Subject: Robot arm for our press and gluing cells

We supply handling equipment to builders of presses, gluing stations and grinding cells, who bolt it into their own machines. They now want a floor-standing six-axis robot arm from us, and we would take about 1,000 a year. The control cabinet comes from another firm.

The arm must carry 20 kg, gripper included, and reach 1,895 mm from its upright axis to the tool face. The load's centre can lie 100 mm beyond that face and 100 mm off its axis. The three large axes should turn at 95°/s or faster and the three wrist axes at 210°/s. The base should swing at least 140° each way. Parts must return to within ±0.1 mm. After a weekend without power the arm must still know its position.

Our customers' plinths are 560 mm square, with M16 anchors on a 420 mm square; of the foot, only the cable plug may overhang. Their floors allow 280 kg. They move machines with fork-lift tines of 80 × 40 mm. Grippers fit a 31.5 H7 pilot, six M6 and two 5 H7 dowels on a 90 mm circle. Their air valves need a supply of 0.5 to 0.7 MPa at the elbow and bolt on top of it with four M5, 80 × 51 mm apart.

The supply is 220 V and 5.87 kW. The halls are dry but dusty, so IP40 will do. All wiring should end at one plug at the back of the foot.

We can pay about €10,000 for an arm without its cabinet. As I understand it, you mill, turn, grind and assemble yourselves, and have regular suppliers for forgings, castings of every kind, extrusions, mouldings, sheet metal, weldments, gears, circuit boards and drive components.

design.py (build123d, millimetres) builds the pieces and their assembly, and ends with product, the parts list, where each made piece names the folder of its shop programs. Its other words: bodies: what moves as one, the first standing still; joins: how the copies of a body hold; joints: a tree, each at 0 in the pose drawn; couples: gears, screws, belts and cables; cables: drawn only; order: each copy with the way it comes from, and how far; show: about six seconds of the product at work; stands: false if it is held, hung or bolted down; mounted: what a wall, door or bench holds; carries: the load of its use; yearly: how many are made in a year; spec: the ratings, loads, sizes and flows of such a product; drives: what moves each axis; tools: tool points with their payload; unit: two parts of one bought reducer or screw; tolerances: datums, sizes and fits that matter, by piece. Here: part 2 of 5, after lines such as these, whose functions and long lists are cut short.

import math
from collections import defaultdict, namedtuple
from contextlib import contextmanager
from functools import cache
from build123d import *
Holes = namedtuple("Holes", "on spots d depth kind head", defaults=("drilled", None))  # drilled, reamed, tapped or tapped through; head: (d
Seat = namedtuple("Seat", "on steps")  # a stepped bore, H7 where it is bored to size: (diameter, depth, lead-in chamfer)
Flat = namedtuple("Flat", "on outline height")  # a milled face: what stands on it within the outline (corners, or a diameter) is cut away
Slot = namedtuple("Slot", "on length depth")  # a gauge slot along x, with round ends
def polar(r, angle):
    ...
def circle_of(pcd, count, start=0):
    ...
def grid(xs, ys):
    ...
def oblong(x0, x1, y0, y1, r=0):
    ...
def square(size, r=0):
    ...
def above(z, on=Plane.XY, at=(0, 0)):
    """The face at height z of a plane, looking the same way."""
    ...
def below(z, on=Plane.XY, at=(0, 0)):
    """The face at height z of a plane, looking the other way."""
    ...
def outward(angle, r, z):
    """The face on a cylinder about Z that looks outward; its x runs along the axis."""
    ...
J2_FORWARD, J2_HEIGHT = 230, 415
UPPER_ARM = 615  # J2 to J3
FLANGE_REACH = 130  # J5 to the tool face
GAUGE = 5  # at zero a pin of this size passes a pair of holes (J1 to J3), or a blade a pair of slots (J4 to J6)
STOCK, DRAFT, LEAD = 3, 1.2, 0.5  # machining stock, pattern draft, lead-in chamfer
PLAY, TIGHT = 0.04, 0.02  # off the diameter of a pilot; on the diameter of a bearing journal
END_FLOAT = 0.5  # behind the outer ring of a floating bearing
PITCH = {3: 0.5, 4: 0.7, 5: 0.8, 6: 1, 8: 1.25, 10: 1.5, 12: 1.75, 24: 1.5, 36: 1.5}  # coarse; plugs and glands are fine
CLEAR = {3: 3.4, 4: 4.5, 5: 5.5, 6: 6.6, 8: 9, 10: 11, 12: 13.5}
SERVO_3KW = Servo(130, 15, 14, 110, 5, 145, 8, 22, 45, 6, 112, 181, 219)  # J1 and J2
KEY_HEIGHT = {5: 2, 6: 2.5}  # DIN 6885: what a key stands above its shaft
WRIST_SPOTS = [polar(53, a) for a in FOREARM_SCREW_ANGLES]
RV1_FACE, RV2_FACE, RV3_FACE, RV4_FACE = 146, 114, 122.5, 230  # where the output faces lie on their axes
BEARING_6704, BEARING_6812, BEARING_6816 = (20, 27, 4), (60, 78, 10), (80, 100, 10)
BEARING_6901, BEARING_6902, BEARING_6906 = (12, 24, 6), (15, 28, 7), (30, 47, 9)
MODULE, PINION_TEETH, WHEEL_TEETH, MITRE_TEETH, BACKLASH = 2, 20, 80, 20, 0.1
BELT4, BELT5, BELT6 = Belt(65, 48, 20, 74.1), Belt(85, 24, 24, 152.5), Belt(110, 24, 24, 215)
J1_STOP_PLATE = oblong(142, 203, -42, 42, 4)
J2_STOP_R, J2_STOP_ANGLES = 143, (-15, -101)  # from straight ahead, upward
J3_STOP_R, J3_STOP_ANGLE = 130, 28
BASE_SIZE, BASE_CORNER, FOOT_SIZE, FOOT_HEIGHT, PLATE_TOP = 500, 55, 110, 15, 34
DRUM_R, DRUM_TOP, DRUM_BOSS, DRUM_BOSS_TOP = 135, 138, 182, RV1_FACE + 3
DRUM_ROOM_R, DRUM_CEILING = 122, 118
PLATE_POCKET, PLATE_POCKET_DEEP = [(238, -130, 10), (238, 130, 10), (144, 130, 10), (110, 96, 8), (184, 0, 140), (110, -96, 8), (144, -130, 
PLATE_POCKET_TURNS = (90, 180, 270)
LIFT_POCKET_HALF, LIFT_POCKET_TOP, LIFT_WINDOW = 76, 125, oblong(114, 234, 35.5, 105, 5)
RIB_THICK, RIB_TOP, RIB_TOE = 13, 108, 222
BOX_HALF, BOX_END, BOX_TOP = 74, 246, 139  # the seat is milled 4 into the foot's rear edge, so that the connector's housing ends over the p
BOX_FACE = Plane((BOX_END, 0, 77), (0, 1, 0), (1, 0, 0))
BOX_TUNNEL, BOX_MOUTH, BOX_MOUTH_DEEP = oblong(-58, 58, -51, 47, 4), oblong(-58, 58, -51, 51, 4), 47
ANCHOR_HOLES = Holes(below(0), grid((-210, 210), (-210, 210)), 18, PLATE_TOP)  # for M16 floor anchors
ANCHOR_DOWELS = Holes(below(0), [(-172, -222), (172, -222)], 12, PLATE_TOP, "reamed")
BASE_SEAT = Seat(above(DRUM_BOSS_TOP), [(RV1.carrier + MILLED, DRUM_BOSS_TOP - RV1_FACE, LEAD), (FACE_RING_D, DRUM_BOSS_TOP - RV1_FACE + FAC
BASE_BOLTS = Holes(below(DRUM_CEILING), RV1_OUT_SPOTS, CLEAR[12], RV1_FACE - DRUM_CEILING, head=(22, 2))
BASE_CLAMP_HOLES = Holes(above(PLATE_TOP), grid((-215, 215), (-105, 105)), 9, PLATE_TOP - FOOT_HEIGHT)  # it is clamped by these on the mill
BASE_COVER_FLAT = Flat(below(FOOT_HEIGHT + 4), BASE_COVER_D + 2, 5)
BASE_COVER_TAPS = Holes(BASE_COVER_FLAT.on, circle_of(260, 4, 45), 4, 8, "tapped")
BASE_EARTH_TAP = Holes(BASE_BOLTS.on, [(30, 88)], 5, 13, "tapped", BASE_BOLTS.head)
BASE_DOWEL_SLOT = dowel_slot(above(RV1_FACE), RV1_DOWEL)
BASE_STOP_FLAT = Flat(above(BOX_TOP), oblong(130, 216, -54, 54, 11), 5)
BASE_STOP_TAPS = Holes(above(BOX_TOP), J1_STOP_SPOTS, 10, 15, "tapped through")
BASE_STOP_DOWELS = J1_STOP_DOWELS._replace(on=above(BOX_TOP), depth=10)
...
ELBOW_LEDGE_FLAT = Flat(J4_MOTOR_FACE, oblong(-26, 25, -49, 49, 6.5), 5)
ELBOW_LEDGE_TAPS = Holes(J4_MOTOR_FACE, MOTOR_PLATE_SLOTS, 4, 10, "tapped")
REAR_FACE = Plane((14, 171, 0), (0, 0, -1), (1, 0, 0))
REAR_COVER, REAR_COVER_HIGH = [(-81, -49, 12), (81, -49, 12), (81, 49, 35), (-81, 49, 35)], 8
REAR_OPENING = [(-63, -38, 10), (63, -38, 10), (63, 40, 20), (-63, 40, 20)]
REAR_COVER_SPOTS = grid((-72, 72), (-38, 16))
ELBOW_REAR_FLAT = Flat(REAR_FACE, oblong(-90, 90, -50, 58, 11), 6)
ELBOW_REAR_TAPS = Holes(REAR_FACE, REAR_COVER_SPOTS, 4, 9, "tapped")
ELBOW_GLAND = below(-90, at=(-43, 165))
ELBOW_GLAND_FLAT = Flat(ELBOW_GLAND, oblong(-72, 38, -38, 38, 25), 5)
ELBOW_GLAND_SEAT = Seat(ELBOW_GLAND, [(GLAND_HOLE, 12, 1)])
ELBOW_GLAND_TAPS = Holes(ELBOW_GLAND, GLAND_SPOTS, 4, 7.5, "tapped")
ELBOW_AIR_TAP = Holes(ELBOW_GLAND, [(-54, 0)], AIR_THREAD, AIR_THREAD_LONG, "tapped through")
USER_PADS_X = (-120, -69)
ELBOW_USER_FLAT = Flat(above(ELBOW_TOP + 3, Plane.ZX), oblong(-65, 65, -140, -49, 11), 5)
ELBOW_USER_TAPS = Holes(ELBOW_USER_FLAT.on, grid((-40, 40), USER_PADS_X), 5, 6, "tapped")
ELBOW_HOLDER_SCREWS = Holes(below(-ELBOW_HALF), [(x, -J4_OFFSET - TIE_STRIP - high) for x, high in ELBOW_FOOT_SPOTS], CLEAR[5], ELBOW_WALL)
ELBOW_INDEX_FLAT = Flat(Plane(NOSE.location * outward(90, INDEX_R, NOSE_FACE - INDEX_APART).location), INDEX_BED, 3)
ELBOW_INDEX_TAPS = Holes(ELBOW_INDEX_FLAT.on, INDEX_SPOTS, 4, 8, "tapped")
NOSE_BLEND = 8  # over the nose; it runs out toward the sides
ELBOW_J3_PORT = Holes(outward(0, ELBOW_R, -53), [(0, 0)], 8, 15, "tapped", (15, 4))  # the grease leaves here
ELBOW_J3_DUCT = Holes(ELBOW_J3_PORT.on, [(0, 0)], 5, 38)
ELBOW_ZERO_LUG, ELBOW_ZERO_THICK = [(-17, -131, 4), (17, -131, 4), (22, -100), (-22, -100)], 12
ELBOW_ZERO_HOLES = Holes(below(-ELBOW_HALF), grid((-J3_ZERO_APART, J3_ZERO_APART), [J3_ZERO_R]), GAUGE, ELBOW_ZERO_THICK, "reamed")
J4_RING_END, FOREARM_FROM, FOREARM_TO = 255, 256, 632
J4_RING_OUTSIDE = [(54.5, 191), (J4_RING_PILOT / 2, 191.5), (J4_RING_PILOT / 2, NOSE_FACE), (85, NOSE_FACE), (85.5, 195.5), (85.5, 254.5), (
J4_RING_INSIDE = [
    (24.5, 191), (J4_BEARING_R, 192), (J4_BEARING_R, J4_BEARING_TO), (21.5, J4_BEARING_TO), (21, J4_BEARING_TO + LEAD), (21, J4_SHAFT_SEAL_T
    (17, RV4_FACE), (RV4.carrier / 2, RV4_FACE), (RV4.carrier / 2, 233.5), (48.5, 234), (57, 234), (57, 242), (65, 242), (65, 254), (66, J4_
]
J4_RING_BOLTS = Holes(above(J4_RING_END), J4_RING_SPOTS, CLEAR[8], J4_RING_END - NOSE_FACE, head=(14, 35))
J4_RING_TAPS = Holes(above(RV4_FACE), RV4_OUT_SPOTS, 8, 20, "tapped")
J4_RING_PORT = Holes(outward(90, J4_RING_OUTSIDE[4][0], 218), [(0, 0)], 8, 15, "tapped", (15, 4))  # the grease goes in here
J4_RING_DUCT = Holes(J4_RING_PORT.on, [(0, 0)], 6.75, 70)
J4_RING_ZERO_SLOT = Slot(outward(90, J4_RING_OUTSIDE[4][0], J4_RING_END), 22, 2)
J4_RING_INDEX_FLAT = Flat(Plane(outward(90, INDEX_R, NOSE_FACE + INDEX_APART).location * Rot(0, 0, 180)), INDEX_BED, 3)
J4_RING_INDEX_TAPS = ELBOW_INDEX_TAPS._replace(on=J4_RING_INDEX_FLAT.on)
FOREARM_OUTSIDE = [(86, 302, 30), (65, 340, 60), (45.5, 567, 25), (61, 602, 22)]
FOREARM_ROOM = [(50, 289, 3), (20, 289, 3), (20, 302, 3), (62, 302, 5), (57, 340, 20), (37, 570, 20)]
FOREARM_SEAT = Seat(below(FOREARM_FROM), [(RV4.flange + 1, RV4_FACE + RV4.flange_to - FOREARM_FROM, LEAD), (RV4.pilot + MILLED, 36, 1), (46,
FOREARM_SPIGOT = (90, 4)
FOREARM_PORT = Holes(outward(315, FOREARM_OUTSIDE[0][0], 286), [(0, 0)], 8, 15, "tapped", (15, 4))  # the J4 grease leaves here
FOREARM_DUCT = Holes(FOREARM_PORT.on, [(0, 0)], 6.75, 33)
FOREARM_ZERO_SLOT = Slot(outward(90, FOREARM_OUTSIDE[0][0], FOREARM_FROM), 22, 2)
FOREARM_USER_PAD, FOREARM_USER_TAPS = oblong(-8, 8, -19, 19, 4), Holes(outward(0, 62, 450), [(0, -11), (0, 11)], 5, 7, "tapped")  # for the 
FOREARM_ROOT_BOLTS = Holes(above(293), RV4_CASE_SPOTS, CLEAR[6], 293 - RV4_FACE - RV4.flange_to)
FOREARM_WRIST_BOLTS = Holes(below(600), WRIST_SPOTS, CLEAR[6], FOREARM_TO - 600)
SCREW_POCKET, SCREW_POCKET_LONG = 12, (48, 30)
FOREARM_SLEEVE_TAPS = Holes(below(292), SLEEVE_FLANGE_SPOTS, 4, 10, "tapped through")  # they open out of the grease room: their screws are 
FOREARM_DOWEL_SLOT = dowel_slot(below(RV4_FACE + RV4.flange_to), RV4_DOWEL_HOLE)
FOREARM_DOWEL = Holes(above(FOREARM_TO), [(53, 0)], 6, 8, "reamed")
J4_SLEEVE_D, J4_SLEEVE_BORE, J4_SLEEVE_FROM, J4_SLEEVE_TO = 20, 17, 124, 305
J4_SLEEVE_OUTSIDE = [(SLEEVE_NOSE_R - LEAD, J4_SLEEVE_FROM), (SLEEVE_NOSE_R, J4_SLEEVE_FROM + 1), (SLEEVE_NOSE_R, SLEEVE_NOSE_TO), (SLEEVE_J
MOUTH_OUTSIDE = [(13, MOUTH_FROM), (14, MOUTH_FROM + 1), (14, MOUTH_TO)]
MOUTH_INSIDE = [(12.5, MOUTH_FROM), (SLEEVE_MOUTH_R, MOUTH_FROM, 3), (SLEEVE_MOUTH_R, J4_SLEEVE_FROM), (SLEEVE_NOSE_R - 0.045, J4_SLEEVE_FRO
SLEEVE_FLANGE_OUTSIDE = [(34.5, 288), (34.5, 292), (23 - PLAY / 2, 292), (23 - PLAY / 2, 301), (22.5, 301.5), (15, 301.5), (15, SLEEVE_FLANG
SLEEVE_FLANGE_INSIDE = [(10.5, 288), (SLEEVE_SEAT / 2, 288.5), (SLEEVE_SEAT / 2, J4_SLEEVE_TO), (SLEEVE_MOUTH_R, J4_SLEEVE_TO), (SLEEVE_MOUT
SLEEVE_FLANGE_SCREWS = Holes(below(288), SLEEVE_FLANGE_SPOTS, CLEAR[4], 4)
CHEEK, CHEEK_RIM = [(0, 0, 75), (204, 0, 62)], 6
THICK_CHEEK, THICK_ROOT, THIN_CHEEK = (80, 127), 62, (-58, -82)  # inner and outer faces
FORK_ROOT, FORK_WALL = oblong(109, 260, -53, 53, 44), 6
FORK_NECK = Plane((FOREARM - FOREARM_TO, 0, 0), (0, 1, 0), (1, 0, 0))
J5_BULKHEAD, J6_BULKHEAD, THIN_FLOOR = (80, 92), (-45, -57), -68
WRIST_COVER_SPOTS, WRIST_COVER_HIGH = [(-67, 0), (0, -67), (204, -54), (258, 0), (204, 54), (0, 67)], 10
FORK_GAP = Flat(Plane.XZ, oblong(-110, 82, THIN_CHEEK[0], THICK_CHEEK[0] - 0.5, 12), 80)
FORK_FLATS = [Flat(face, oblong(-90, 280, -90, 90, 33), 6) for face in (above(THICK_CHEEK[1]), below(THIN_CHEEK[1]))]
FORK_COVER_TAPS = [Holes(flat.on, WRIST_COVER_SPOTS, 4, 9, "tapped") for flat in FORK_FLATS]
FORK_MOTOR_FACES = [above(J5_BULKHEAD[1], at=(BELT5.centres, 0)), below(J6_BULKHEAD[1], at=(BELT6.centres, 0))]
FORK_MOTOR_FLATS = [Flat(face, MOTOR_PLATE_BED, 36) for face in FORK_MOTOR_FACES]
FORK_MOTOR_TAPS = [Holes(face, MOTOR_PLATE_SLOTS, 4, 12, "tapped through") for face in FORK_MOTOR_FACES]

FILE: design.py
J5_UNIT_D, J5_UNIT_PILOT, J5_UNIT_OUT, J5_CASE_SPOTS, J5_OUT_SPOTS = 136, 100, 80, circle_of(124, 12, 15), circle_of(46, 8, 22.5)
J5_CASE_TAPS, J5_OUTPUT_TAPS = Holes(above(THICK_CHEEK[0]), J5_CASE_SPOTS, 5, 15, "tapped"), Holes(below(57), J5_OUT_SPOTS, 8, 13, "tapped")
FORK_J5_SEAT = Seat(above(J5_BULKHEAD[1] + 2), [(J5_UNIT_PILOT, 14, LEAD)])
FORK_J5_BOLTS = Holes(FORK_J5_SEAT.on, J5_CASE_SPOTS, CLEAR[5], 14, head=(10, 2))
FORK_J5_FLAT = Flat(below(THICK_CHEEK[0]), J5_UNIT_D + 1, 3)
FORK_BEARING_SEAT = Seat(below(-71), [(BEARING_6816[1], 13, LEAD)])
FORK_ZERO_SLOT = Slot(outward(-90, CHEEK[0][2], THICK_CHEEK[0]), 22, 2.5)
FORK_BEARING_FLAT = Flat(FORK_BEARING_SEAT.on, 113, 5)
FORK_NECK_FLAT = Flat(FORK_NECK, 130, 6)
NECK_SEAL, NECK_SEAL_SET, CABLE_GRIP = 3, 2.4, 0.6  # a rubber disc behind the neck plate closes the neck round the wrist's cables
NECK_DISC, NECK_LUG = FOREARM_SPIGOT[0] - 0.5, oblong(-49, 0, -2.3, 2.3, 1)
NECK_SLIT = 0.3  # each lead is laid in from the rim through a slit, which shuts when the disc is squeezed
WRIST_LEADS = {"J5 power": (6, (-1, -1)), "J5 encoder": (5, (1, -1)), "J6 power": (6, (-1, 1)), "J6 encoder": (5, (1, 1))}  # diameter, corner of the bundle
NECK_BUNDLE_X = NECK_TONGUE.root + 2 * HOLDER_THICK + TIE_STRIP
NECK_HOLES = {strand: (NECK_BUNDLE_X + 2 + 4.5 * x, 6 * y) for strand, (_, (x, y)) in WRIST_LEADS.items()}
BULKHEAD_WINDOW = [(BELT5.centres - 34, -32, 6), (186, -32, 4), (189, -44, 5), (228, -44, 12), (242, -34, 6), (242, -22, 5), (188, -22, 5)]  # one half: the leads rise beside a shelf
FORK_HOLDER_FLAT = Flat(above(J5_BULKHEAD[1], at=(BELT6.centres, 0)), oblong(-34, 34, -26, 26, 6.5), 4)
FORK_HOLDER_TAPS = Holes(FORK_HOLDER_FLAT.on, WRIST_HOLDER_SPOTS, 4, 12, "tapped through")
FORK_NECK_SEAT = Seat(FORK_NECK, [(FOREARM_SPIGOT[0], FOREARM_SPIGOT[1] + HOLDER_THICK + NECK_SEAL_SET, LEAD)])
FORK_NECK_KEYWAY = Slot(above(0, FORK_NECK, (-FOREARM_SPIGOT[0] / 2, 0)), 12, FORK_NECK_SEAT.steps[0][1])  # a lug on the neck plate and one on its seal lie in it
FORK_NECK_TAPS = Holes(FORK_NECK, WRIST_SPOTS, 6, 15, "tapped")
FORK_NECK_DOWEL = Holes(FORK_NECK, [(53, 0)], 6, 9, "reamed")

# ---- Tilt housing: J5 is its z axis, J6 its x axis
TILT_R, TILT_BACK, TILT_NOSE, TILT_BARREL_R, TILT_TOP, TILT_BOTTOM = 53.5, -57, 70, 67, 59, -55
TILT_FLATS = [Flat(above(TILT_TOP), 142, 6), Flat(below(TILT_BOTTOM), 96, 6), Flat(above(TILT_NOSE, Plane.YZ), 113, 6)]
TILT_OUTPUT_SEAT = Seat(above(TILT_TOP), [(J5_UNIT_OUT, 2, LEAD)])
TILT_OUTPUT_BOLTS = Holes(above(TILT_TOP - 2), J5_OUT_SPOTS, CLEAR[8], 14)
TILT_TRUNNION_SEAT = Seat(below(TILT_BOTTOM), [(62, 98, LEAD)])
TRUNNION_SPOTS, SPLINE_SPOTS, J6_HOUSING_SPOTS, CUP_SPOTS = circle_of(71, 6, 30), circle_of(75, 12), circle_of(94, 8, 22.5), circle_of(30, 8, 22.5)
TILT_TRUNNION_TAPS = Holes(below(TILT_BOTTOM), TRUNNION_SPOTS, 4, 11, "tapped")
TILT_NOSE_SEAT = Seat(above(TILT_NOSE, Plane.YZ), [(85, 20, LEAD)])
TILT_TAIL_SEAT = Seat(above(-37, Plane.YZ), [(BEARING_6901[1], 7 + END_FLOAT, 1), (20, 8 + END_FLOAT, 0)])
TILT_SPLINE_TAPS = Holes(above(TILT_NOSE - 20, Plane.YZ), SPLINE_SPOTS, 4, 10, "tapped")
TILT_NOSE_TAPS = Holes(above(TILT_NOSE, Plane.YZ), J6_HOUSING_SPOTS, 4, 10, "tapped")
TILT_PORT = Holes(Plane((0, TILT_BARREL_R, 39), (1, 0, 0), (0, 1, 0)), [(0, 0)], 8, 13, "tapped", (15, 3))
TILT_DUCT = Holes(TILT_PORT.on, [(0, 0)], 6.75, 38)
TILT_ZERO_SLOTS = [Slot(outward(90, TILT_BARREL_R, TILT_TOP), 18, 2), Slot(Plane((TILT_NOSE, TILT_R, 0), (1, 0, 0), (0, 1, 0)), 18, 2)]  # J5 and J6

# ---- Inside the wrist, along each shaft from the wrist centre
JOURNAL_12, JOURNAL_15, HUB_SEAT, BORE_28 = 12.008 / 2, 15.008 / 2, 13.98 / 2, 28 / 2  # radii: k5, k5, f7, H7
TRUNNION_OUTSIDE = [(19, 34), (20, 35), (20, 49), (30.5, 49), (31 - PLAY / 2, 49.5), (31 - PLAY / 2, 55), (39.5, 55), (40 + TIGHT / 2, 55.5), (40 + TIGHT / 2, 70.5), (42.5, 70.5), (42.5, 73)]
BEVEL_SEAL, J6_SEAL, SHIM = (15, 26, 7), (75, 85, 5), (14, 20, 0.3)  # the shims are chosen to set the mesh
BEVEL_SEAL_TO, BEVEL_BEARING_FROM, J6_SEAL_TO = 41.5, 43.5, 98.5
TRUNNION_INSIDE = [(13.5, 34), (13, 34.5), (13, BEVEL_SEAL_TO), (12, BEVEL_SEAL_TO), (12, BEVEL_BEARING_FROM), (BORE_28, BEVEL_BEARING_FROM), (BORE_28, 72.5), (14.5, 73)]
TRUNNION_SCREWS = Holes(above(73), TRUNNION_SPOTS, CLEAR[4], 18, head=(8, 2.5))  # the heads pass under the J6 belt
CLIP_GROOVE, TRUNNION_GROOVE, CARRIER_GROOVE = (29.4, 1.3), 69, 45  # DIN 472, 28 x 1.2
MITRE_BACK, MITRE_FACE = 32, 9
MITRE_SHOULDER = MITRE_BACK + SHIM[2]
MITRE_SET_TAP = Holes(above(14, Plane.YZ), [(0, 26.5)], 4, 5, "tapped through")
GENERATOR, CUP_BOSS, KEY_SEAT_DEEP = (55, 70), 4, 3
BEVEL_SHAFT = [(0, 15), (6.5, 15), (HUB_SEAT, 15.5), (HUB_SEAT, MITRE_SHOULDER), (JOURNAL_15, MITRE_SHOULDER), (JOURNAL_15, BEVEL_BEARING_FROM + BEARING_6902[2]), (9, BEVEL_BEARING_FROM + BEARING_6902[2]), (9, 62), (JOURNAL_15, 62), (JOURNAL_15, 74), (HUB_SEAT, 74), (HUB_SEAT, 86.5), (6.5, 87), (0, 87)]
BEVEL_SHAFT_KEYS, J6_SHAFT_KEYS, KEY_LENGTH = (24, 80.5), (24, 62), 10
J6_SHAFT = [(0, -43.5), (5.5, -43.5), (JOURNAL_12, -43), (JOURNAL_12, -38), (HUB_SEAT, -38), (HUB_SEAT, MITRE_SHOULDER), (9, MITRE_SHOULDER), (9, 38), (JOURNAL_15, 38), (JOURNAL_15, 44.5), (HUB_SEAT, 44.5), (HUB_SEAT, 69), (6.5, 69.5), (0, 69.5)]
J6_SHAFT_TAP = Holes(above(69.5), [(0, 0)], 4, 10, "tapped")
SPACER_OUTSIDE, SPACER_INSIDE = [(9.5, 45), (9.5, 55)], [(14.25 / 2, 45), (14.25 / 2, 55)]
CARRIER_OUTSIDE = [(19, 35), (20, 36), (20, 44), (30, 44), (30, 50), (42, 50), (42.5 - PLAY / 2, 50.5), (42.5 - PLAY / 2, 62)]
CARRIER_INSIDE = [(12.5, 35), (12.5, 38), (BORE_28, 38), (BORE_28, 52.5), (14.5, 53), (32.5, 53), (32.5, 62)]
CARRIER_SCREWS = Holes(above(62), SPLINE_SPOTS, CLEAR[4], 12)
SPLINE_FROM, SPLINE_TO, CUP_END, ROLLER_FROM, ROLLER = 62, 72, 99, 101, (70, 86, 8)
ROLLER_NIP = ROLLER_FROM + ROLLER[2] - 0.15  # the housing ends short of the outer ring, so that the retainer clamps it
ROLLER_SHIM, ROLLER_SHIM_BLANK = (70.2, 77, 1), 1.5  # ground in grades of 0.02 from 0.94 to 1.18, and chosen to suit the measured ring and journal
ROLLER_TO, HUB_JOURNAL_R = ROLLER_FROM + ROLLER[2], (ROLLER[0] + 0.01) / 2  # ground to k5
HUB_END = ROLLER_TO + ROLLER_SHIM[2] - 0.03  # the shim stands 0.02 to 0.04 proud: the flange nips the inner ring through it, then seats on the hub
HUB_SKIRT_R, HUB_SKIRT_FROM, HUB_TRACK_R, HUB_SPIGOT = 33, 92, J6_SEAL[0] / 2, (20 - PLAY, 96)  # the skirt stiffens the collar, and the J6 seal runs on it
HUB_OUTSIDE = [(HUB_TRACK_R - LEAD, HUB_SKIRT_FROM), (HUB_TRACK_R, HUB_SKIRT_FROM + 1), (HUB_TRACK_R, ROLLER_FROM), (HUB_JOURNAL_R, ROLLER_FROM), (HUB_JOURNAL_R, HUB_END - LEAD), (34.5, HUB_END)]
HUB_INSIDE = [(4, HUB_SPIGOT[1]), (4, 105), (10, 105), (10, HUB_END - LEAD), (10.5, HUB_END)]
HUB_UNDERSIDE = [(HUB_SPIGOT[0] / 2 - LEAD, HUB_SPIGOT[1]), (HUB_SPIGOT[0] / 2, HUB_SPIGOT[1] + LEAD), (HUB_SPIGOT[0] / 2, CUP_END), (HUB_SKIRT_R, CUP_END), (HUB_SKIRT_R, HUB_SKIRT_FROM)]
HUB_CUP_TAPS = Holes(above(HUB_END), CUP_SPOTS, 6, 11, "tapped through")  # at 14 kN each they hold 250 N m
HUB_DOWEL = Holes(above(HUB_END), [(27, 0)], 5, 6, "reamed")
J6_HOUSING_OUTSIDE = [(51, TILT_NOSE), (51, ROLLER_NIP)]
J6_HOUSING_INSIDE = [(43, TILT_NOSE), (J6_SEAL[1] / 2, 70.5), (J6_SEAL[1] / 2, J6_SEAL_TO), (41, J6_SEAL_TO), (41, ROLLER_FROM), (43, ROLLER_FROM), (43, ROLLER_NIP - LEAD), (43.5, ROLLER_NIP)]
J6_HOUSING_SCREWS = Holes(above(109), J6_HOUSING_SPOTS, CLEAR[4], 109 - TILT_NOSE)
RETAINER, CUP_WASHER, END_WASHER = (81, 102, 3), (16, 42, 3), (CLEAR[4], 20, 2)  # bore, outside, thickness

# ---- Tool flange: a 31.5 H7 pilot as in ISO 9409-1, six M6 and two 5 H7 dowels on a circle of 90
FLANGE_SKIRT, FLANGE_UNDER, FLANGE_BOSS = (103, 71), 117, (ROLLER_SHIM[1], ROLLER_TO + ROLLER_SHIM[2])
FLANGE_OUTSIDE = [(TILT_R, FLANGE_SKIRT[1]), (TILT_R, FLANGE_REACH - 2.5), (TILT_R - 2.5, FLANGE_REACH)]
FLANGE_PILOT = Seat(above(FLANGE_REACH), [(31.5, 5, LEAD)])
FLANGE_SPIGOT = (20 - PLAY, 106)
FLANGE_SPOTS = grid((-15, 15), (-21, 21)) + [(0, -23.5), (0, 23.5)]
FLANGE_SCREWS = Holes(above(FLANGE_REACH), FLANGE_SPOTS, CLEAR[6], FLANGE_REACH - FLANGE_BOSS[1], head=(11, 10))
FLANGE_TOOL_TAPS = Holes(above(FLANGE_REACH), circle_of(90, 6), 6, 8, "tapped")
FLANGE_TOOL_DOWELS = Holes(above(FLANGE_REACH), circle_of(90, 2, -30), 5, 7, "reamed")
FLANGE_PORT = Holes(above(FLANGE_REACH - 5), [(0, 0)], 8, 19, "tapped through")
HUB_FLANGE_TAPS = Holes(above(HUB_END), FLANGE_SPOTS, 6, 11, "tapped through")
FLANGE_HUB_DOWEL = HUB_DOWEL._replace(on=below(FLANGE_BOSS[1]))
FLANGE_ZERO_SLOT = Slot(below(FLANGE_SKIRT[1], at=(TILT_R - 1, 0)), 12, 5)


# ================================================================ Sketches and features
CUT, KEEP, ASIDE = Mode.SUBTRACT, Mode.INTERSECT, Mode.PRIVATE


def closed(arcs):
    """A face from arcs (start, middle, end) and corner points, joined by straight lines."""
    edges = [Edge.make_three_point_arc(*arc) for arc in arcs if len(arc) == 3]
    edges += [Edge.make_line(a[-1], b[0]) for a, b in zip(arcs, arcs[1:] + arcs[:1]) if (a[-1] - b[0]).length > 1e-6]
    face = Face(Wire(edges))
    return face if face.normal_at().Z > 0 else -face


def rounded(corners, grow=0):
    """A polygon of corners (x, y) or (x, y, radius). An anticlockwise one can be grown all round."""
    points, arcs = [Vector(*c[:2]) for c in corners], []
    for k, corner in enumerate(corners):
        a, b = (points[k] - points[k - 1]).normalized(), (points[(k + 1) % len(points)] - points[k]).normalized()
        turn = math.atan2(a.cross(b).Z, a.dot(b))
        p = points[k] + Vector(a.Y + b.Y, -a.X - b.X) * (grow / (1 + a.dot(b)))
        r = corner[2] + grow * math.copysign(1, turn) if corner[2:] and corner[2] else 0
        leg = r * math.tan(abs(turn) / 2)
        arcs.append([p - a * leg, p + (b - a).normalized() * (math.hypot(r, leg) - r), p + b * leg] if r > 0 else [p])
    return closed(arcs)


def wrapped(circles, grow=0):
    """The outline drawn anticlockwise round circles (x, y, radius); a negative radius is a hollow."""
    circles = [(Vector(x, y), r + grow) for x, y, r in circles]
    leaves = [math.degrees(math.atan2((q - p).Y, (q - p).X) - math.acos((r - s) / (q - p).length)) for (p, r), (q, s) in zip(circles, circles[1:] + circles[:1])]
    arcs = []
    for k, (centre, r) in enumerate(circles):
        sweep_angle = (leaves[k] - leaves[k - 1]) % math.copysign(360, r)
        arcs.append([centre + Vector(*polar(r, leaves[k - 1] + share * sweep_angle)) for share in (0, 0.5, 1)])
    return closed(arcs)


def round_face(d, at=(0, 0)):
    return Pos(*at) * Face(Wire.make_circle(d / 2))


def sector(r0, r1, a0, a1):
    """A lug between two radii and two angles, with round corners."""
    crest = (*polar(r1 / math.cos(math.radians((a1 - a0) / 2.5)), (a0 + a1) / 2), 0.75 * r1)
    return rounded([(*polar(r0, a0), 7), (*polar(r1, a0), 7), crest, (*polar(r1, a1), 7), (*polar(r0, a1), 7)])


def pad(sketch, start, end, on=Plane.XY, draft=0, edge=0, mode=Mode.ADD):
    """Extrudes a sketch between two heights of a plane; it narrows by the draft, and its far edge is rounded."""
    way = Plane((0, 0, 0), z_dir=(0, 0, end - start))
    solid = Solid.extrude(sketch, (0, 0, end - start))
    if draft:
        solid = solid.draft(solid.faces().sort_by(Axis(way.origin, way.z_dir))[1:-1], way, draft)
    if edge:
        solid = solid.fillet(edge, solid.faces().sort_by(Axis(way.origin, way.z_dir))[-1].edges())
    solid = on.offset(start) * solid
    return solid if mode == ASIDE else add(solid, mode=mode)


def disc(d, start, end, on=Plane.XY, at=(0, 0), **options):
    return pad(round_face(d, at), start, end, on, **options)


def spin(profile, on=Plane.XY, mode=Mode.ADD):
    """Revolves a profile of (radius, height) or (radius, height, fillet) about a plane's normal."""
    solid = on * Solid.revolve(Plane.XZ * rounded(profile), 360, Axis.Z)
    return solid if mode == ASIDE else add(solid, mode=mode)


def blend(builder, radius):
    """Fillets the corner where the last feature meets the rest."""
    fillet(builder.edges(Select.NEW), radius)


def drill_depth(holes):
    """How deep the drill's full diameter goes: past a blind thread or reamed length."""
    return holes.depth + {"tapped": 2 * PITCH.get(holes.d, 0), "reamed": 1}.get(holes.kind, 0)


def drill_size(holes):
    return holes.d - (PITCH[holes.d] if "tapped" in holes.kind else 0.2 * (holes.kind == "reamed"))


def machine(*features):
    """Cuts flats, slots, seats and holes, in the order given."""
    for feature in features:
        if isinstance(feature, Flat):
            pad(rounded(feature.outline) if isinstance(feature.outline, list) else round_face(feature.outline), 0, feature.height, feature.on, mode=CUT)
        elif isinstance(feature, Slot):
            pad(wrapped([(side * (feature.length - GAUGE) / 2, 0, GAUGE / 2) for side in (-1, 1)]), 1, -feature.depth, feature.on, mode=CUT)
        elif isinstance(feature, Seat):
            profile, top = [(0, 0)], 0
            for d, depth, lead in feature.steps:
                profile += [(d / 2 + lead, -top)] * bool(lead) + [(d / 2, -top - lead), (d / 2, -depth)]
                top = depth
            spin(profile + [(0, -top)], feature.on, CUT)
        else:
            head, sunk = feature.head or (feature.d, 0)
            profile = [(0, 1), (head / 2, 1), (head / 2, -sunk)] if sunk else [(0, 0)]
            profile += [(feature.d / 2, -sunk), (feature.d / 2, -feature.depth)]
            if drill_depth(feature) > feature.depth:
                profile += [(drill_size(feature) / 2, -feature.depth), (drill_size(feature) / 2, -drill_depth(feature))]
            add([spin(profile + [(0, -drill_depth(feature))], above(0, feature.on, spot), ASIDE) for spot in feature.spots], mode=CUT)


def turned(outside, inside, *features):
    """A ring or sleeve between two profiles that both rise along z."""
    with BuildPart() as ring:
        spin(outside + inside[::-1])
        machine(*features)
    return ring.part


# ================================================================ Castings: the skin, the room that the cores leave, then the machining
@cache
def base_skin():
    half = BASE_SIZE / 2
    foot = [(half - FOOT_SIZE, half - FOOT_SIZE, 45), (half, half - FOOT_SIZE, 2), (half, half, BASE_CORNER), (half - FOOT_SIZE, half, 2)]
    rib = closed([[Vector(120, 25)], [Vector(RIB_TOE, 25)], [Vector(RIB_TOE, PLATE_TOP + 1), Vector(164, 65), Vector(DRUM_R + 1, RIB_TOP)], [Vector(120, RIB_TOP)]])
    with BuildPart() as gusset:
        pad(rounded(oblong(110, RIB_TOE + 10, -RIB_THICK / 2 - 1.5, RIB_THICK / 2 + 1.5)), 25, RIB_TOP + 5, draft=DRAFT)
        pad(rib, -20, 20, Plane.XZ, mode=KEEP)
        fillet([e for e in gusset.edges() if e.geom_type != GeomType.LINE and 100 < e.length < 125 and e.center().Z > 40], 4)
    with BuildPart() as pockets:
        pad(rounded(oblong(-LIFT_POCKET_HALF, LIFT_POCKET_HALF, -half, half)), FOOT_HEIGHT, LIFT_POCKET_TOP, draft=DRAFT)
        fillet(pockets.edges().group_by(Axis.Z)[-1].sort_by(SortBy.LENGTH)[:2], 11)
    with BuildPart() as base:
        pad(rounded(square(BASE_SIZE, BASE_CORNER)), FOOT_HEIGHT, PLATE_TOP, draft=DRAFT)
        spin([(0, 25), (DRUM_R + 12, 25), (DRUM_R + 12, PLATE_TOP - 0.5), (DRUM_R + 1, PLATE_TOP + 1, 8), (DRUM_R - 1.5, DRUM_TOP, 4), (DRUM_BOSS / 2 + STOCK, DRUM_TOP), (DRUM_BOSS / 2 + 2.5, DRUM_BOSS_TOP + STOCK), (0, DRUM_BOSS_TOP + STOCK)])
        add(pockets.part)
        pad(rounded(oblong(100, BOX_END + 5, -BOX_HALF - 1, BOX_HALF + 1)), FOOT_HEIGHT, BOX_TOP - 1.5, draft=DRAFT, edge=3)
        pad(rounded(J1_STOP_PLATE, 3), BOX_TOP - 5, BOX_TOP + 2, draft=5)
        for turn in (0, 90, 180, 270):
            pad(Rot(0, 0, turn) * rounded(foot), FOOT_HEIGHT, -STOCK, draft=DRAFT)
            add(Rot(0, 0, turn + 45) * gusset.part)
    return base.part


@cache
def base_rooms():
    with BuildPart() as room:
        spin([(0, FOOT_HEIGHT), (DRUM_ROOM_R, FOOT_HEIGHT), (DRUM_ROOM_R - 2, DRUM_CEILING, 10), (21, DRUM_CEILING), (21, DRUM_BOSS_TOP + STOCK), (0, DRUM_BOSS_TOP + STOCK)])
        pad(rounded(BOX_TUNNEL), -155, 8, BOX_FACE)
        pad(rounded(BOX_MOUTH), -BOX_MOUTH_DEEP, 8, BOX_FACE)
    with BuildPart() as window:  # for a fork-lift's tine
        pad(rounded(LIFT_WINDOW), -LIFT_POCKET_HALF - 2, LIFT_POCKET_HALF + 2, Plane.YZ)
        disc(2 * DRUM_R + 3, 0, DRUM_TOP, mode=CUT)
    pocket = pad(rounded(PLATE_POCKET), FOOT_HEIGHT, FOOT_HEIGHT + PLATE_POCKET_DEEP, edge=5, mode=ASIDE)
    return [room.part, window.part, Rot(0, 0, 180) * window.part, *[Rot(0, 0, turn) * pocket for turn in PLATE_POCKET_TURNS]]


def make_base():
    with BuildPart() as base:
        add(base_skin())
        add(base_rooms(), mode=CUT)
        pad(rounded(square(BASE_SIZE + 10)), 0, -5, mode=CUT)
        spin([(0, DRUM_BOSS_TOP), (DRUM_BOSS / 2 - 1, DRUM_BOSS_TOP), (DRUM_BOSS / 2, DRUM_BOSS_TOP - 1), (DRUM_BOSS / 2, BOX_TOP), (100, BOX_TOP), (100, 170), (0, 170)], mode=CUT)
        machine(BASE_CLAMP_HOLES, BASE_BOLTS, ANCHOR_HOLES, ANCHOR_DOWELS, BASE_COVER_FLAT, BASE_COVER_TAPS, BASE_EARTH_TAP)
        machine(BASE_SEAT, BASE_DOWEL_SLOT, BASE_STOP_FLAT, BASE_STOP_TAPS, BASE_STOP_DOWELS, BASE_ZERO_HOLE, BOX_FLAT, BOX_TAPS)
    return base.part


def turret_lugs():
    """The zero lug and the boss of the front stop: outline, and where each begins along J2."""
    return [(rounded([(-24, 120), (34, 120), (16, 149, 4), (-8, 149, 4)]), 55), (Rot(0, 0, J2_STOP_ANGLES[0]) * rounded([(118, -42), (156, -32, 6), (156, 32, 6), (118, 42)]), 24)]

@cache
def turret_skin():
    side = wrapped([(-J2_FORWARD, J2_HEIGHT, HOUSING_R), (LOBE_X + 10, 234, 6), (120, 228, 4), (100, SLOPE_AT_AXIS - 100 - 4 * math.sqrt(2), 4), (-222, SLOPE_AT_AXIS + 222 - 112 * math.sqrt(2), 112)])
    with BuildPart() as column:
        for way in (-1, 1):
            pad(side, 0, way * (COLUMN_R + 5), Plane.XZ, draft=DRAFT)
        disc(2 * COLUMN_R, 230, 500, at=(COLUMN_X, 0), mode=KEEP)
    with BuildPart() as web:
        pad(side, 0, -HOUSING_WIDE - 2, Plane.XZ, draft=DRAFT)
        pad(rounded(oblong(-10, 200, 200, 500)), 5, -100, Plane.XZ, mode=CUT)
    with BuildPart() as turret:
        pad(wrapped(TURRET_PLAN), TURRET_FOOT - 10, TURRET_DECK + 10)
        pad(rounded([(-160, TURRET_FOOT - 2), (0, TURRET_FOOT - 5.5), (160, TURRET_FOOT - 2), (160, TURRET_DECK - 1), (0, TURRET_DECK + 2.5), (-160, TURRET_DECK - 1)]), -220, 170, Plane.YZ, mode=KEEP)
        spin([(0, 230), (COLLAR_R + 14, 230), (COLLAR_R + 14, TURRET_DECK - 1.5), (COLLAR_R, TURRET_DECK + 2, 9), (COLLAR_R - 1, COLLAR_TOP, 9), (80, COLLAR_TOP + 12), (0, COLLAR_TOP + 12)])
        for way in (-1, 1):
            pad(rounded(oblong(40, MOTOR_BOSS_END, 225, MOTOR_BOSS_TOP + STOCK)), 0, way * MOTOR_BOSS_HALF, Plane.XZ, draft=DRAFT, edge=2)
            pad(rounded(DECK_PAD), 0, way * MOTOR_BOSS_HALF, Plane.XZ, draft=DRAFT, edge=1.5)
        add([column.part, web.part])
        for lug, start in turret_lugs():
            pad(lug, start, HOUSING_WIDE + 2, SHOULDER, draft=DRAFT)
        disc(GLAND_D + 4, -40, 2, TURRET_GLAND, draft=DRAFT)
        spin([(0, -12), (HAND_COVER_D / 2 + 1, -12), (HAND_COVER_D / 2 + 1, 2), (0, 4)], HAND_HOLE)
    return turret.part


@cache
def turret_rooms():
    with BuildPart() as room:
        disc(2 * COLUMN_R - 22, 272, 450, at=(COLUMN_X, 0))
        pad(rounded([(-100, 260), (26, 260), (26, SLOPE_AT_AXIS - 43, 8), (-100, SLOPE_AT_AXIS + 83)]), -100, 100, Plane.XZ, mode=KEEP)
        spin([(0, 190), (83, 190), (83, 241, 5), (23, 241), (23, 280), (0, 280)])
        disc(GLAND_HOLE, -40, 2, TURRET_GLAND)
        disc(HAND_HOLE_D, -18, 5, HAND_HOLE)
    with BuildPart() as recess:
        disc(2 * RECESS_R, 0, RECESS_DEEP, SHOULDER, draft=3, edge=5)
        pad(rounded(square(SERVO_3KW.size + 12, 20)), RECESS_DEEP + 1, J2_MOTOR_FACE - 2, SHOULDER, draft=3, mode=CUT)
    return [room.part, recess.part, *[pad(rounded(corners), 0, -depth, Plane.XZ, edge=2.5, mode=ASIDE) for corners, depth in WEB_POCKETS]]


def make_turret():
    with BuildPart() as turret:
        add(turret_skin())
        add(turret_rooms(), mode=CUT)
        machine(TURRET_UNDERSIDE, TURRET_J1_SEAT, TURRET_J1_TAPS, TURRET_PIN_SEAT, TURRET_J1_ZERO_HOLE, TURRET_J1_PORT, TURRET_J1_DUCT, TURRET_J1_VENT)
        machine(TURRET_MOTOR_FLAT, TURRET_PINION_SEAT, TURRET_PAD_TAPS)
        machine(TURRET_J2_FLAT, TURRET_J2_SEAT, TURRET_J2_TAPS, *TURRET_STOP_SLOTS, *TURRET_STOP_TAPS, TURRET_J2_ZERO_HOLE, TURRET_GLAND_FLAT, TURRET_GLAND_TAPS)
        machine(TURRET_MOTOR2_FLAT, TURRET_MOTOR2_SEAT, TURRET_MOTOR2_TAPS, TURRET_J2_PORTS, HAND_HOLE_FLAT, HAND_COVER_TAPS)
    return turret.part


@cache
def upper_arm_skin():
    crown = closed([[Vector(*p) for p in ARM_CROWN], [Vector(ARM_CROWN[2][0], 100)], [Vector(ARM_CROWN[0][0], 100)]])
    with BuildPart() as arm:
        pad(wrapped(ARM_PLAN), ARM_PARTING, 240, draft=DRAFT)
        pad(crown, -130, 130, Plane.XZ, mode=KEEP)
        fillet(arm.faces().sort_by(Axis.Z)[-1].edges(), 20)
        pad(wrapped(ARM_PLAN), ARM_PARTING, ARM_INNER, draft=DRAFT, edge=10)
        for x, r, face in ARM_HUBS:
            spin([(0, face - STOCK), (r - 1.5, face - STOCK), (r, ARM_PARTING), (r - 0.5, ARM_PARTING + 7, 8), (r - 22, ARM_PARTING + 24), (0, ARM_PARTING + 24)], above(0, at=(x, 0)))
        for end in (84, ARM_PARTING + 14):
            pad(sector(105, ARM_J2_LUG[2], *ARM_J2_LUG[:2]), ARM_PARTING, end, draft=DRAFT, edge=3)
        pad(sector(98, J3_STOP_R + 23, 183 - J3_STOP_ANGLE, 177 + J3_STOP_ANGLE), ARM_INNER + 5, 100, above(0, at=(UPPER_ARM, 0)), draft=DRAFT, edge=2)
        for spot in ARM_USER_TAPS.spots:
            pad(Pos(*spot) * rounded(ARM_USER_PAD), ARM_USER_TOP - 14, ARM_USER_TOP, draft=3, edge=1.5)
        spin([(0, -14), (ARM_EYE_BOSS / 2 + 1, -14), (ARM_EYE_BOSS / 2, -0.4, 2), (0, 0)], ARM_EYE_TAP.on)
        for x, face in ((0, RV2_FACE), (UPPER_ARM, RV3_FACE)):
            disc(GREASE_ROOM[0], face - 45, face + GREASE_ROOM[1], at=(x, 0), draft=3, edge=3, mode=CUT)
    return arm.part


@cache
def upper_arm_rooms():
    with BuildPart() as room:
        add(Solid.make_loft([(Plane.YZ.offset(x) * rounded(oblong(-half, half, ARM_INNER + ARM_WALL + 2, roof, 14))).outer_wire() for x, half, roof in ARM_TUNNEL]))
        for x, r, floor in ARM_POCKETS:
            spin([(0, floor), (r - 3, floor, 6), (r, 235), (0, 235)], above(0, at=(x, 0)))
    return [room.part]


def make_upper_arm():
    with BuildPart() as arm:
        add(upper_arm_skin())
        add(upper_arm_rooms(), mode=CUT)
        machine(*ARM_HUB_FLATS, ARM_LUG_FLAT, ARM_J2_SEAT, ARM_J3_SEAT, *ARM_DOWEL_SLOTS, *ARM_PAD_FLATS, *ARM_PAD_TAPS, *ARM_ZERO_HOLES)
        machine(*ARM_FLOORS)
        for flat, port in zip(ARM_FLOORS, ARM_PORTS):
            disc(ARM_PORT_BOSS, 0, (port.on.origin - flat.on.origin).Z, flat.on)
        machine(ARM_J2_BOLTS, ARM_J3_BOLTS, *ARM_PORTS, *ARM_BRACKET_TAPS, *ARM_CLIP_TAPS, ARM_EARTH_TAP, ARM_USER_TAPS, ARM_SPARE_TAPS, ARM_INDEX_TAPS, ARM_EYE_TAP)
    return arm.part


def elbow_half(way, wall=0):
    """The elbow's body on one side of the parting, or with a wall the room in it."""
    half, top = ELBOW_HALF - wall, ELBOW_TOP - wall
    with BuildPart() as body:
        pad(wrapped(ELBOW_SIDE, -wall), 0, way * (half + 5), draft=DRAFT)
        pad(rounded([(-130, -way), (top, -way), (top - 2, way * half, ELBOW_ROOF_R - wall), (-130, way * half)]), -200, 130, Plane.YZ, mode=KEEP)
        rims = [e for f in body.faces() if abs(f.center().Z) > half - 0.1 or f.center().Y > top - 20 for e in f.edges() if abs(e.center().Z) > 1]
        fillet([e for e in rims if rims.count(e) == 1], 3 if wall else 5)
    return body.part


@cache
def elbow_housing_skin():
    with BuildPart() as elbow:
        add([elbow_half(1), elbow_half(-1)])
        spin([(0, 160), (NOSE_D / 2 - 0.5, 160), (NOSE_D / 2 - 0.5, NOSE_FACE + 2), (0, NOSE_FACE + 5)], NOSE)
        spin([(0, 160), (NOSE_D / 2 - 1, 160), (NOSE_D / 2 - 1, -ELBOW_FRONT - 2), (NOSE_D / 2 - NOSE_BLEND, -ELBOW_FRONT, NOSE_BLEND), (NOSE_D / 2 - NOSE_BLEND - 2, NOSE_FACE - 4), (0, NOSE_FACE - 4)], above(0, NOSE, (NOSE_BLEND, 0)))
        pad(wrapped(SIDE_COVER, 1.5), 75, SIDE_FACE + STOCK, draft=1)
        disc(210, -80, J3_FACE - STOCK, draft=3)
        pad(rounded(REAR_COVER, -0.5), -10, STOCK, REAR_FACE)
        pad(wrapped([(0, 0, GLAND_D / 2 + 1), (-54, 0, 12)]), -10, 2, ELBOW_GLAND, draft=3)
        pad(sector(114, 141, 128, 164), -80, -122, draft=2, edge=3)  # J3 stop lugs
        pad(sector(109.5, 141, 50, 68), 2, -122, draft=1.5, edge=3)
        pad(rounded(ELBOW_ZERO_LUG), ELBOW_ZERO_THICK - ELBOW_HALF, -ELBOW_HALF, draft=2)
        for x in USER_PADS_X:
            for way in (-1, 1):
                pad(rounded(oblong(x - 9, x + 9, ELBOW_TOP - 6, ELBOW_TOP + 6)), 0, way * 48, draft=DRAFT, edge=2)
    return elbow.part


@cache
def elbow_housing_rooms():
    with BuildPart() as room:
        add([elbow_half(1, ELBOW_WALL), elbow_half(-1, ELBOW_WALL)])
        spin([(0, -90), (ELBOW_R - 3, -90), (ELBOW_R - 3, J3_MOTOR_FACE - 4, 6), (J3_MOTOR_PAD / 2, J3_MOTOR_FACE - 4), (J3_MOTOR_PAD / 2 - 1, J3_MOTOR_FACE + 2), (0, J3_MOTOR_FACE + 2)], mode=CUT)
        disc(NOSE_D - 4, 166, 180, NOSE, mode=CUT)
        for side in (-1, 1):  # ledges for the J4 motor's plate
            pad(rounded(oblong(-25, 50, side * 58 - 27, side * 58 + 27, 4)), -3, -15, J4_MOTOR_FACE, mode=CUT)
            pad(rounded(oblong(-24, 24, side * 39.5 - 8, side * 39.5 + 8, 6.5)), 2, -4, J4_MOTOR_FACE, mode=CUT)
        disc(NOSE_BORE - 2 * STOCK, 160, NOSE_FACE + 6, NOSE)
        pad(wrapped(SIDE_COVER, -16), 70, SIDE_FACE + STOCK)
        pad(rounded(REAR_OPENING), -20, STOCK, REAR_FACE)
    return [room.part]


def make_elbow_housing():
    with BuildPart() as elbow:
        add(elbow_housing_skin())
        add(elbow_housing_rooms(), mode=CUT)
        machine(ELBOW_J3_FLAT, ELBOW_J3_SEAT, ELBOW_J3_TAPS, ELBOW_GLAND_FLAT, ELBOW_GLAND_SEAT, ELBOW_GLAND_TAPS, ELBOW_AIR_TAP)
        machine(ELBOW_ZERO_HOLES, ELBOW_HOLDER_SCREWS, ELBOW_INDEX_FLAT, ELBOW_INDEX_TAPS, ELBOW_J3_PORT, ELBOW_J3_DUCT)
        machine(ELBOW_SIDE_FLAT, ELBOW_SIDE_TAPS, ELBOW_MOTOR_FLAT, ELBOW_MOTOR_SEAT, ELBOW_MOTOR_TAPS)
        machine(ELBOW_NOSE_FLAT, ELBOW_NOSE_SEAT, ELBOW_NOSE_TAPS, ELBOW_REAR_FLAT, ELBOW_REAR_TAPS, ELBOW_LEDGE_FLAT, ELBOW_LEDGE_TAPS, ELBOW_USER_FLAT, ELBOW_USER_TAPS)
    return elbow.part


@cache
def forearm_skin():
    with BuildPart() as tube:
        spin([(0, FOREARM_FROM - 5), (FOREARM_OUTSIDE[0][0], FOREARM_FROM - 2), *FOREARM_OUTSIDE, (FOREARM_OUTSIDE[-1][0], FOREARM_TO + 6), (0, FOREARM_TO + 8)])
        pad(rounded(FOREARM_USER_PAD), -14, 0, FOREARM_USER_TAPS.on, draft=3, edge=1.5)
    return tube.part


@cache
def forearm_rooms():
    return [spin([(0, FOREARM_FROM - 6), (78, FOREARM_FROM - 6), (78, 268, 3), (52, 268, 3), *FOREARM_ROOM, (37, FOREARM_TO + 9), (0, FOREARM_TO + 9)], mode=ASIDE)]


def screw_pockets(quarter):
    """The four pockets for screw heads that open toward one quarter of the forearm."""
    pockets = []
    for bolts, start, end in ((FOREARM_ROOT_BOLTS, 0, SCREW_POCKET_LONG[0]), (FOREARM_WRIST_BOLTS, -SCREW_POCKET_LONG[1], 0)):
        out, aside = polar(math.hypot(*bolts.spots[0]), 15)
        floor = Plane((*polar(out - 5.3, quarter), bolts.on.origin.Z), (0, 0, 1), polar(1, quarter))
        pockets += [Flat(floor, oblong(start, end, y - SCREW_POCKET / 2, y + SCREW_POCKET / 2, 2.1), 22) for y in (-aside, aside)]
    return pockets


def make_forearm():
    spigot, long = (FOREARM_SPIGOT[0] - PLAY) / 2, FOREARM_SPIGOT[1]
    with BuildPart() as tube:
        add(forearm_skin())
        add(forearm_rooms(), mode=CUT)
        disc(200, FOREARM_FROM, FOREARM_FROM - 10, mode=CUT)
        spin([(0, long), (spigot - LEAD, long), (spigot, long - LEAD), (spigot, 0), (70, 0), (70, 12), (0, 12)], above(FOREARM_TO), CUT)
        machine(FOREARM_SEAT, FOREARM_ROOT_BOLTS, FOREARM_WRIST_BOLTS, FOREARM_SLEEVE_TAPS, FOREARM_DOWEL_SLOT, FOREARM_DOWEL, FOREARM_PORT, FOREARM_DUCT, FOREARM_ZERO_SLOT, FOREARM_USER_TAPS)
        for quarter in (45, 135, 225, 315):
            machine(*screw_pockets(quarter))
    return tube.part


@cache
def wrist_fork_skin():
    slope = 80 * math.tan(math.radians(DRAFT))
    under = [(-90, 140), (-90, THICK_CHEEK[0] - 2), (76, THICK_CHEEK[0] - 2, 40), (170, THICK_ROOT + 4, 200), (300, THICK_ROOT + 4), (300, 140)]
    with BuildPart() as fork:
        pad(rounded(under), -90, 90, Plane.XZ)
        pad(rounded(FORK_ROOT), THIN_CHEEK[0] - 10, THICK_CHEEK[0] + 5)
        blend(fork, 16)
        pad(rounded(oblong(-90, 300, -90, 90)), THIN_CHEEK[1] - 8, THIN_CHEEK[0] + 2)
        blend(fork, 5)
        pad(wrapped(CHEEK), -100, 150, mode=KEEP)
        rims = fork.edges(Select.NEW)
        fillet(rims.filter_by_position(Axis.Z, 0, 100), 5)
        fillet(rims.filter_by_position(Axis.Z, -70, 0), 5)
        spin([(0, -62), (44, -62), (61, -26, 40), (61, 2), (0, 4)], FORK_NECK)
        blend(fork, 4)
        top, bottom = THICK_CHEEK[1] + 2, THIN_CHEEK[1] - 2
        pad(rounded([(-80, bottom), (0, bottom - slope), (80, bottom), (80, top), (0, top + slope), (-80, top)]), -100, 300, Plane.YZ, mode=KEEP)
    return fork.part


def cheek_opening(rim):
    """The inside of a cheek's rim, with the bosses of the cover screws."""
    return wrapped(CHEEK, -rim) - [wrapped([(x, y, 7), (x + 10 * (y == 0) * math.copysign(1, x), 1.15 * y, 9)]) for x, y in WRIST_COVER_SPOTS]


@cache
def wrist_fork_rooms():
    with BuildPart() as room:
        pad(cheek_opening(CHEEK_RIM).face(), THIN_FLOOR, THIN_CHEEK[1] - 5)
        disc(110, THIN_FLOOR + 1, FORK_BEARING_SEAT.on.origin.Z - 2, mode=CUT)
        pad(cheek_opening(CHEEK_RIM).face(), J5_BULKHEAD[1] + 2, THICK_CHEEK[1] + 5)
        pad(rounded(FORK_ROOT, -FORK_WALL), J6_BULKHEAD[0], J5_BULKHEAD[0])
        pad(rounded(oblong(BELT5.centres - 34, BELT6.centres + 33, -32, 32, 6)), THIN_FLOOR - 1, J5_BULKHEAD[0])
        pad(rounded(BULKHEAD_WINDOW + [(x, -y, r) for x, y, r in BULKHEAD_WINDOW[::-1]]), J5_BULKHEAD[0] - 1, J5_BULKHEAD[1] + 3)
        for face in FORK_MOTOR_FACES:  # lets the motor's leads pass
            pad(rounded(oblong(-11, 11, -44, 44, 3)), -14, 12, face)
        disc(FOREARM_SPIGOT[0] - 2 * STOCK, -55, 5, FORK_NECK)
    return [room.part]


def make_wrist_fork():
    with BuildPart() as fork:
        add(wrist_fork_skin())
        add(wrist_fork_rooms(), mode=CUT)
        pad(rounded(FORK_GAP.outline), -FORK_GAP.height, FORK_GAP.height, FORK_GAP.on, mode=CUT)
        machine(*FORK_FLATS, *FORK_COVER_TAPS, *FORK_MOTOR_FLATS, *FORK_MOTOR_TAPS, FORK_J5_SEAT, FORK_J5_FLAT, FORK_J5_BOLTS, FORK_BEARING_FLAT, FORK_BEARING_SEAT)
        machine(FORK_NECK_FLAT, FORK_NECK_SEAT, FORK_NECK_KEYWAY, FORK_NECK_TAPS, FORK_NECK_DOWEL, FORK_ZERO_SLOT, FORK_HOLDER_FLAT, FORK_HOLDER_TAPS)
    return fork.part


@cache
def tilt_housing_skin():
    with BuildPart() as tilt:
        spin([(0, TILT_BACK - 4), (TILT_R, TILT_BACK, 6), (TILT_R, TILT_NOSE + 2), (0, TILT_NOSE + 4)], Plane((0, 0, 0), (0, 0, 1), (1, 0, 0)))
        spin([(0, 16), (30, 16), (TILT_BARREL_R, 26, 9), (TILT_BARREL_R, TILT_TOP + 2), (0, TILT_TOP + 4)])
        blend(tilt, 4)
        spin([(0, 0), (0, TILT_BOTTOM - 4), (44, TILT_BOTTOM - 2), (44, 0)])
        blend(tilt, 6)
    return tilt.part


@cache
def tilt_housing_rooms():
    with BuildPart() as room:
        spin([(0, -37), (41, -37, 6), (41, 34, 4), (31.5, 34), (31.5, 53), (39.5, 53), (39.5, TILT_NOSE + 5), (0, TILT_NOSE + 5)], Plane.YZ)
        disc(56, 0, TILT_BOTTOM - 5)
    return [room.part]


def make_tilt_housing():
    with BuildPart() as tilt:
        add(tilt_housing_skin())
        add(tilt_housing_rooms(), mode=CUT)
        machine(*TILT_FLATS, TILT_OUTPUT_SEAT, TILT_TRUNNION_SEAT, TILT_OUTPUT_BOLTS, TILT_TRUNNION_TAPS)
        machine(TILT_NOSE_SEAT, TILT_TAIL_SEAT, TILT_SPLINE_TAPS, TILT_NOSE_TAPS, TILT_PORT, TILT_DUCT, *TILT_ZERO_SLOTS)
    return tilt.part

# ================================================================ Moulded covers and their gaskets
Cover = namedtuple("Cover", "draw outline high edge spots screw notch seat corner", defaults=(0,))  # corner: the radius of its inside corners
WRIST_LID = Cover(wrapped, CHEEK, WRIST_COVER_HIGH, 4, WRIST_COVER_SPOTS, 4, 6, 4)
SIDE_LID = Cover(wrapped, SIDE_COVER, SIDE_COVER_HIGH, 12, SIDE_COVER_SPOTS, 5, 9, 4, COVER_WALL / 2)  # its inside corners are rounded with half the wall
REAR_LID = Cover(rounded, REAR_COVER, REAR_COVER_HIGH, 4, REAR_COVER_SPOTS, 4, 6, 4)


def cover_notches(cover, grow=0):
    """The notches that run out from each screw to the rim."""
    rim, notches = cover.draw(cover.outline).outer_wire(), []
    for spot in cover.spots:
        out = Vector(*spot) + (rim.closest_points(Vertex(*spot, 0))[0] - Vector(*spot)).normalized() * 20
        notches.append(wrapped([(*spot, cover.notch), (out.X, out.Y, cover.notch + 5)], grow))
    return notches


def cover_body(cover, wall=0):
    """The outside of a cover, or with a wall the room under it."""
    with BuildPart() as body:
        if cover.edge > 2 * COVER_WALL:
            knee = cover.high - cover.edge - wall / 2
            pad(cover.draw(cover.outline, -wall), 0, cover.high - wall, draft=3)
            chamfer(body.faces().sort_by(Axis.Z)[-1].edges(), cover.high - wall - knee)
        else:
            pad(cover.draw(cover.outline, -wall), 0, cover.high - wall, draft=3, edge=cover.edge - wall)
        for notch in cover_notches(cover, wall):
            pad(notch, cover.high + 1, -1 if wall else cover.seat, draft=2, edge=0 if wall else cover.corner / 2, mode=CUT)
        if wall and cover.corner:
            fillet(body.edges().filter_by_position(Axis.Z, 1, cover.high), cover.corner)
    return body.part


def cover_shell(cover):
    with BuildPart() as shell:
        add(cover_body(cover))
        add(cover_body(cover, COVER_WALL), mode=CUT)
        for spot in cover.spots:
            disc(CLEAR[cover.screw] + 2 * COVER_COLLAR, 0, -FOAM_SET, at=spot, draft=3)
        machine(Holes(above(cover.seat), cover.spots, CLEAR[cover.screw], cover.seat + FOAM_SET))
    return shell.part


def make_wrist_cover():
    return cover_shell(WRIST_LID)


def make_elbow_side_cover():
    return cover_shell(SIDE_LID)


def make_elbow_rear_cover():
    return cover_shell(REAR_LID)


def gasket(draw, outline, wide, spots, hole, thick):
    eyes = [round_face(hole + 7, spot) for spot in spots]
    face = draw(outline) - (draw(outline, -wide) - eyes) - [round_face(hole, spot) for spot in spots]
    with BuildPart() as sheet:
        pad(face.face(), 0, thick)
    return sheet.part


def foam_gasket(cover, wide):
    return gasket(cover.draw, cover.outline, wide, cover.spots, CLEAR[cover.screw] + 2 * COVER_COLLAR + 0.5, FOAM)


def neck_outline():
    return (round_face(NECK_DISC) + rounded(NECK_LUG)).face()


def make_neck_seal():
    with BuildPart() as seal:
        pad(neck_outline(), 0, NECK_SEAL)
        for strand, (x, y) in NECK_HOLES.items():
            disc(WRIST_LEADS[strand][0] - CABLE_GRIP, 0, NECK_SEAL, at=(x, y), mode=CUT)
            pad(rounded(oblong(x - NECK_SLIT / 2, x + NECK_SLIT / 2, *sorted((y, math.copysign(NECK_DISC, y))))), 0, NECK_SEAL, mode=CUT)
    return seal.part


def make_wrist_gasket():
    return foam_gasket(WRIST_LID, CHEEK_RIM)


def make_elbow_side_gasket():
    return foam_gasket(SIDE_LID, 8)


def make_elbow_rear_gasket():
    return foam_gasket(REAR_LID, 7)


def make_panel_gasket():
    return gasket(rounded, PANEL, 8, PANEL_SPOTS, CLEAR[5], GASKET)


# ================================================================ Turned and milled pieces
def make_j1_ring():
    return turned(J1_RING_OUTSIDE, J1_RING_INSIDE, J1_RING_BOLTS, J1_RING_DRAIN)


def make_j1_cable_sleeve():
    return turned(J1_SLEEVE_OUTSIDE, J1_SLEEVE_INSIDE)


def make_j4_ring():
    return turned(J4_RING_OUTSIDE, J4_RING_INSIDE, J4_RING_BOLTS, J4_RING_TAPS, J4_RING_PORT, J4_RING_DUCT, J4_RING_ZERO_SLOT, J4_RING_INDEX_FLAT, J4_RING_INDEX_TAPS)


def make_j4_sleeve_flange():
    return turned(SLEEVE_FLANGE_OUTSIDE, SLEEVE_FLANGE_INSIDE, SLEEVE_FLANGE_SCREWS)


def make_j4_sleeve_mouth():
    return turned(MOUTH_OUTSIDE, MOUTH_INSIDE)


def ring(bore, outside, thick, *features):
    return turned([(outside / 2, 0), (outside / 2, thick)], [(bore / 2, 0), (bore / 2, thick)], *features)


def make_j4_cable_sleeve():
    return turned(J4_SLEEVE_OUTSIDE, [(J4_SLEEVE_BORE / 2, z) for z in (J4_SLEEVE_FROM, J4_SLEEVE_TO)])


def gear_outline(teeth):
    """Involute teeth, 20 degrees."""
    pitch_r, involute = MODULE * teeth / 2, lambda a: math.tan(a) - a
    base_r, root_r, tip_r = pitch_r * math.cos(math.radians(20)), pitch_r - 1.25 * MODULE, pitch_r + MODULE
    half = lambda r: math.degrees((math.pi * MODULE / 2 - BACKLASH) / (2 * pitch_r) + involute(math.radians(20)) - involute(math.acos(min(1, base_r / r))))
    foot_r = max(base_r, root_r + 0.3 * MODULE)
    flank = [(r, half(r)) for r in (foot_r, (foot_r + tip_r) / 2, tip_r)]
    root = (root_r, half(foot_r) + math.degrees(0.2 * MODULE / root_r))
    arcs = []
    for k in range(teeth):
        for side, runs in ((-1, ([root], flank)), (1, (flank[::-1], [root]))):
            arcs += [[Vector(*polar(r, 360 * k / teeth + side * a)) for r, a in run] for run in runs]
    return closed(arcs)


def keyway(shaft, key, play=0.0):
    """The section of a parallel key (DIN 6885) on +x of its shaft, or with play of its keyway."""
    return rounded(oblong(0, shaft / 2 + KEY_HEIGHT[key] + play, -key / 2, key / 2))


def make_j1_centre_wheel():
    with BuildPart() as wheel:
        pad(gear_outline(WHEEL_TEETH), 0, WHEEL_WIDE)
        machine(Seat(below(0), [(WHEEL_BORE, WHEEL_WIDE, LEAD)]), WHEEL_SCREWS)
    return wheel.part


def make_j1_pinion():
    with BuildPart() as pinion:
        pad(gear_outline(PINION_TEETH), 0, PINION_WIDE)
        spin([(0, PINION_WIDE), *PINION_OUTSIDE, (0, PINION_LENGTH)])
        machine(PINION_BORE, PINION_SCREW)
        disc(*PINION_RELIEF, mode=CUT)
        pad(keyway(SERVO_3KW.shaft, SERVO_3KW.key, 0.3), PINION_RELIEF[2], PINION_LENGTH, mode=CUT)
    return pinion.part


def make_j1_motor_pad():
    with BuildPart() as plate:
        pad(rounded(square(SERVO_3KW.size, SERVO_3KW.corner)), 0, MOTOR_PAD_THICK)
        disc(MOTOR_PAD_SPIGOT[0], 0, -MOTOR_PAD_SPIGOT[1])
        chamfer(plate.edges().sort_by(Axis.Z)[0], LEAD)
        machine(MOTOR_PAD_SEAT, MOTOR_PAD_SCREWS, MOTOR_PAD_TAPS)
    return plate.part
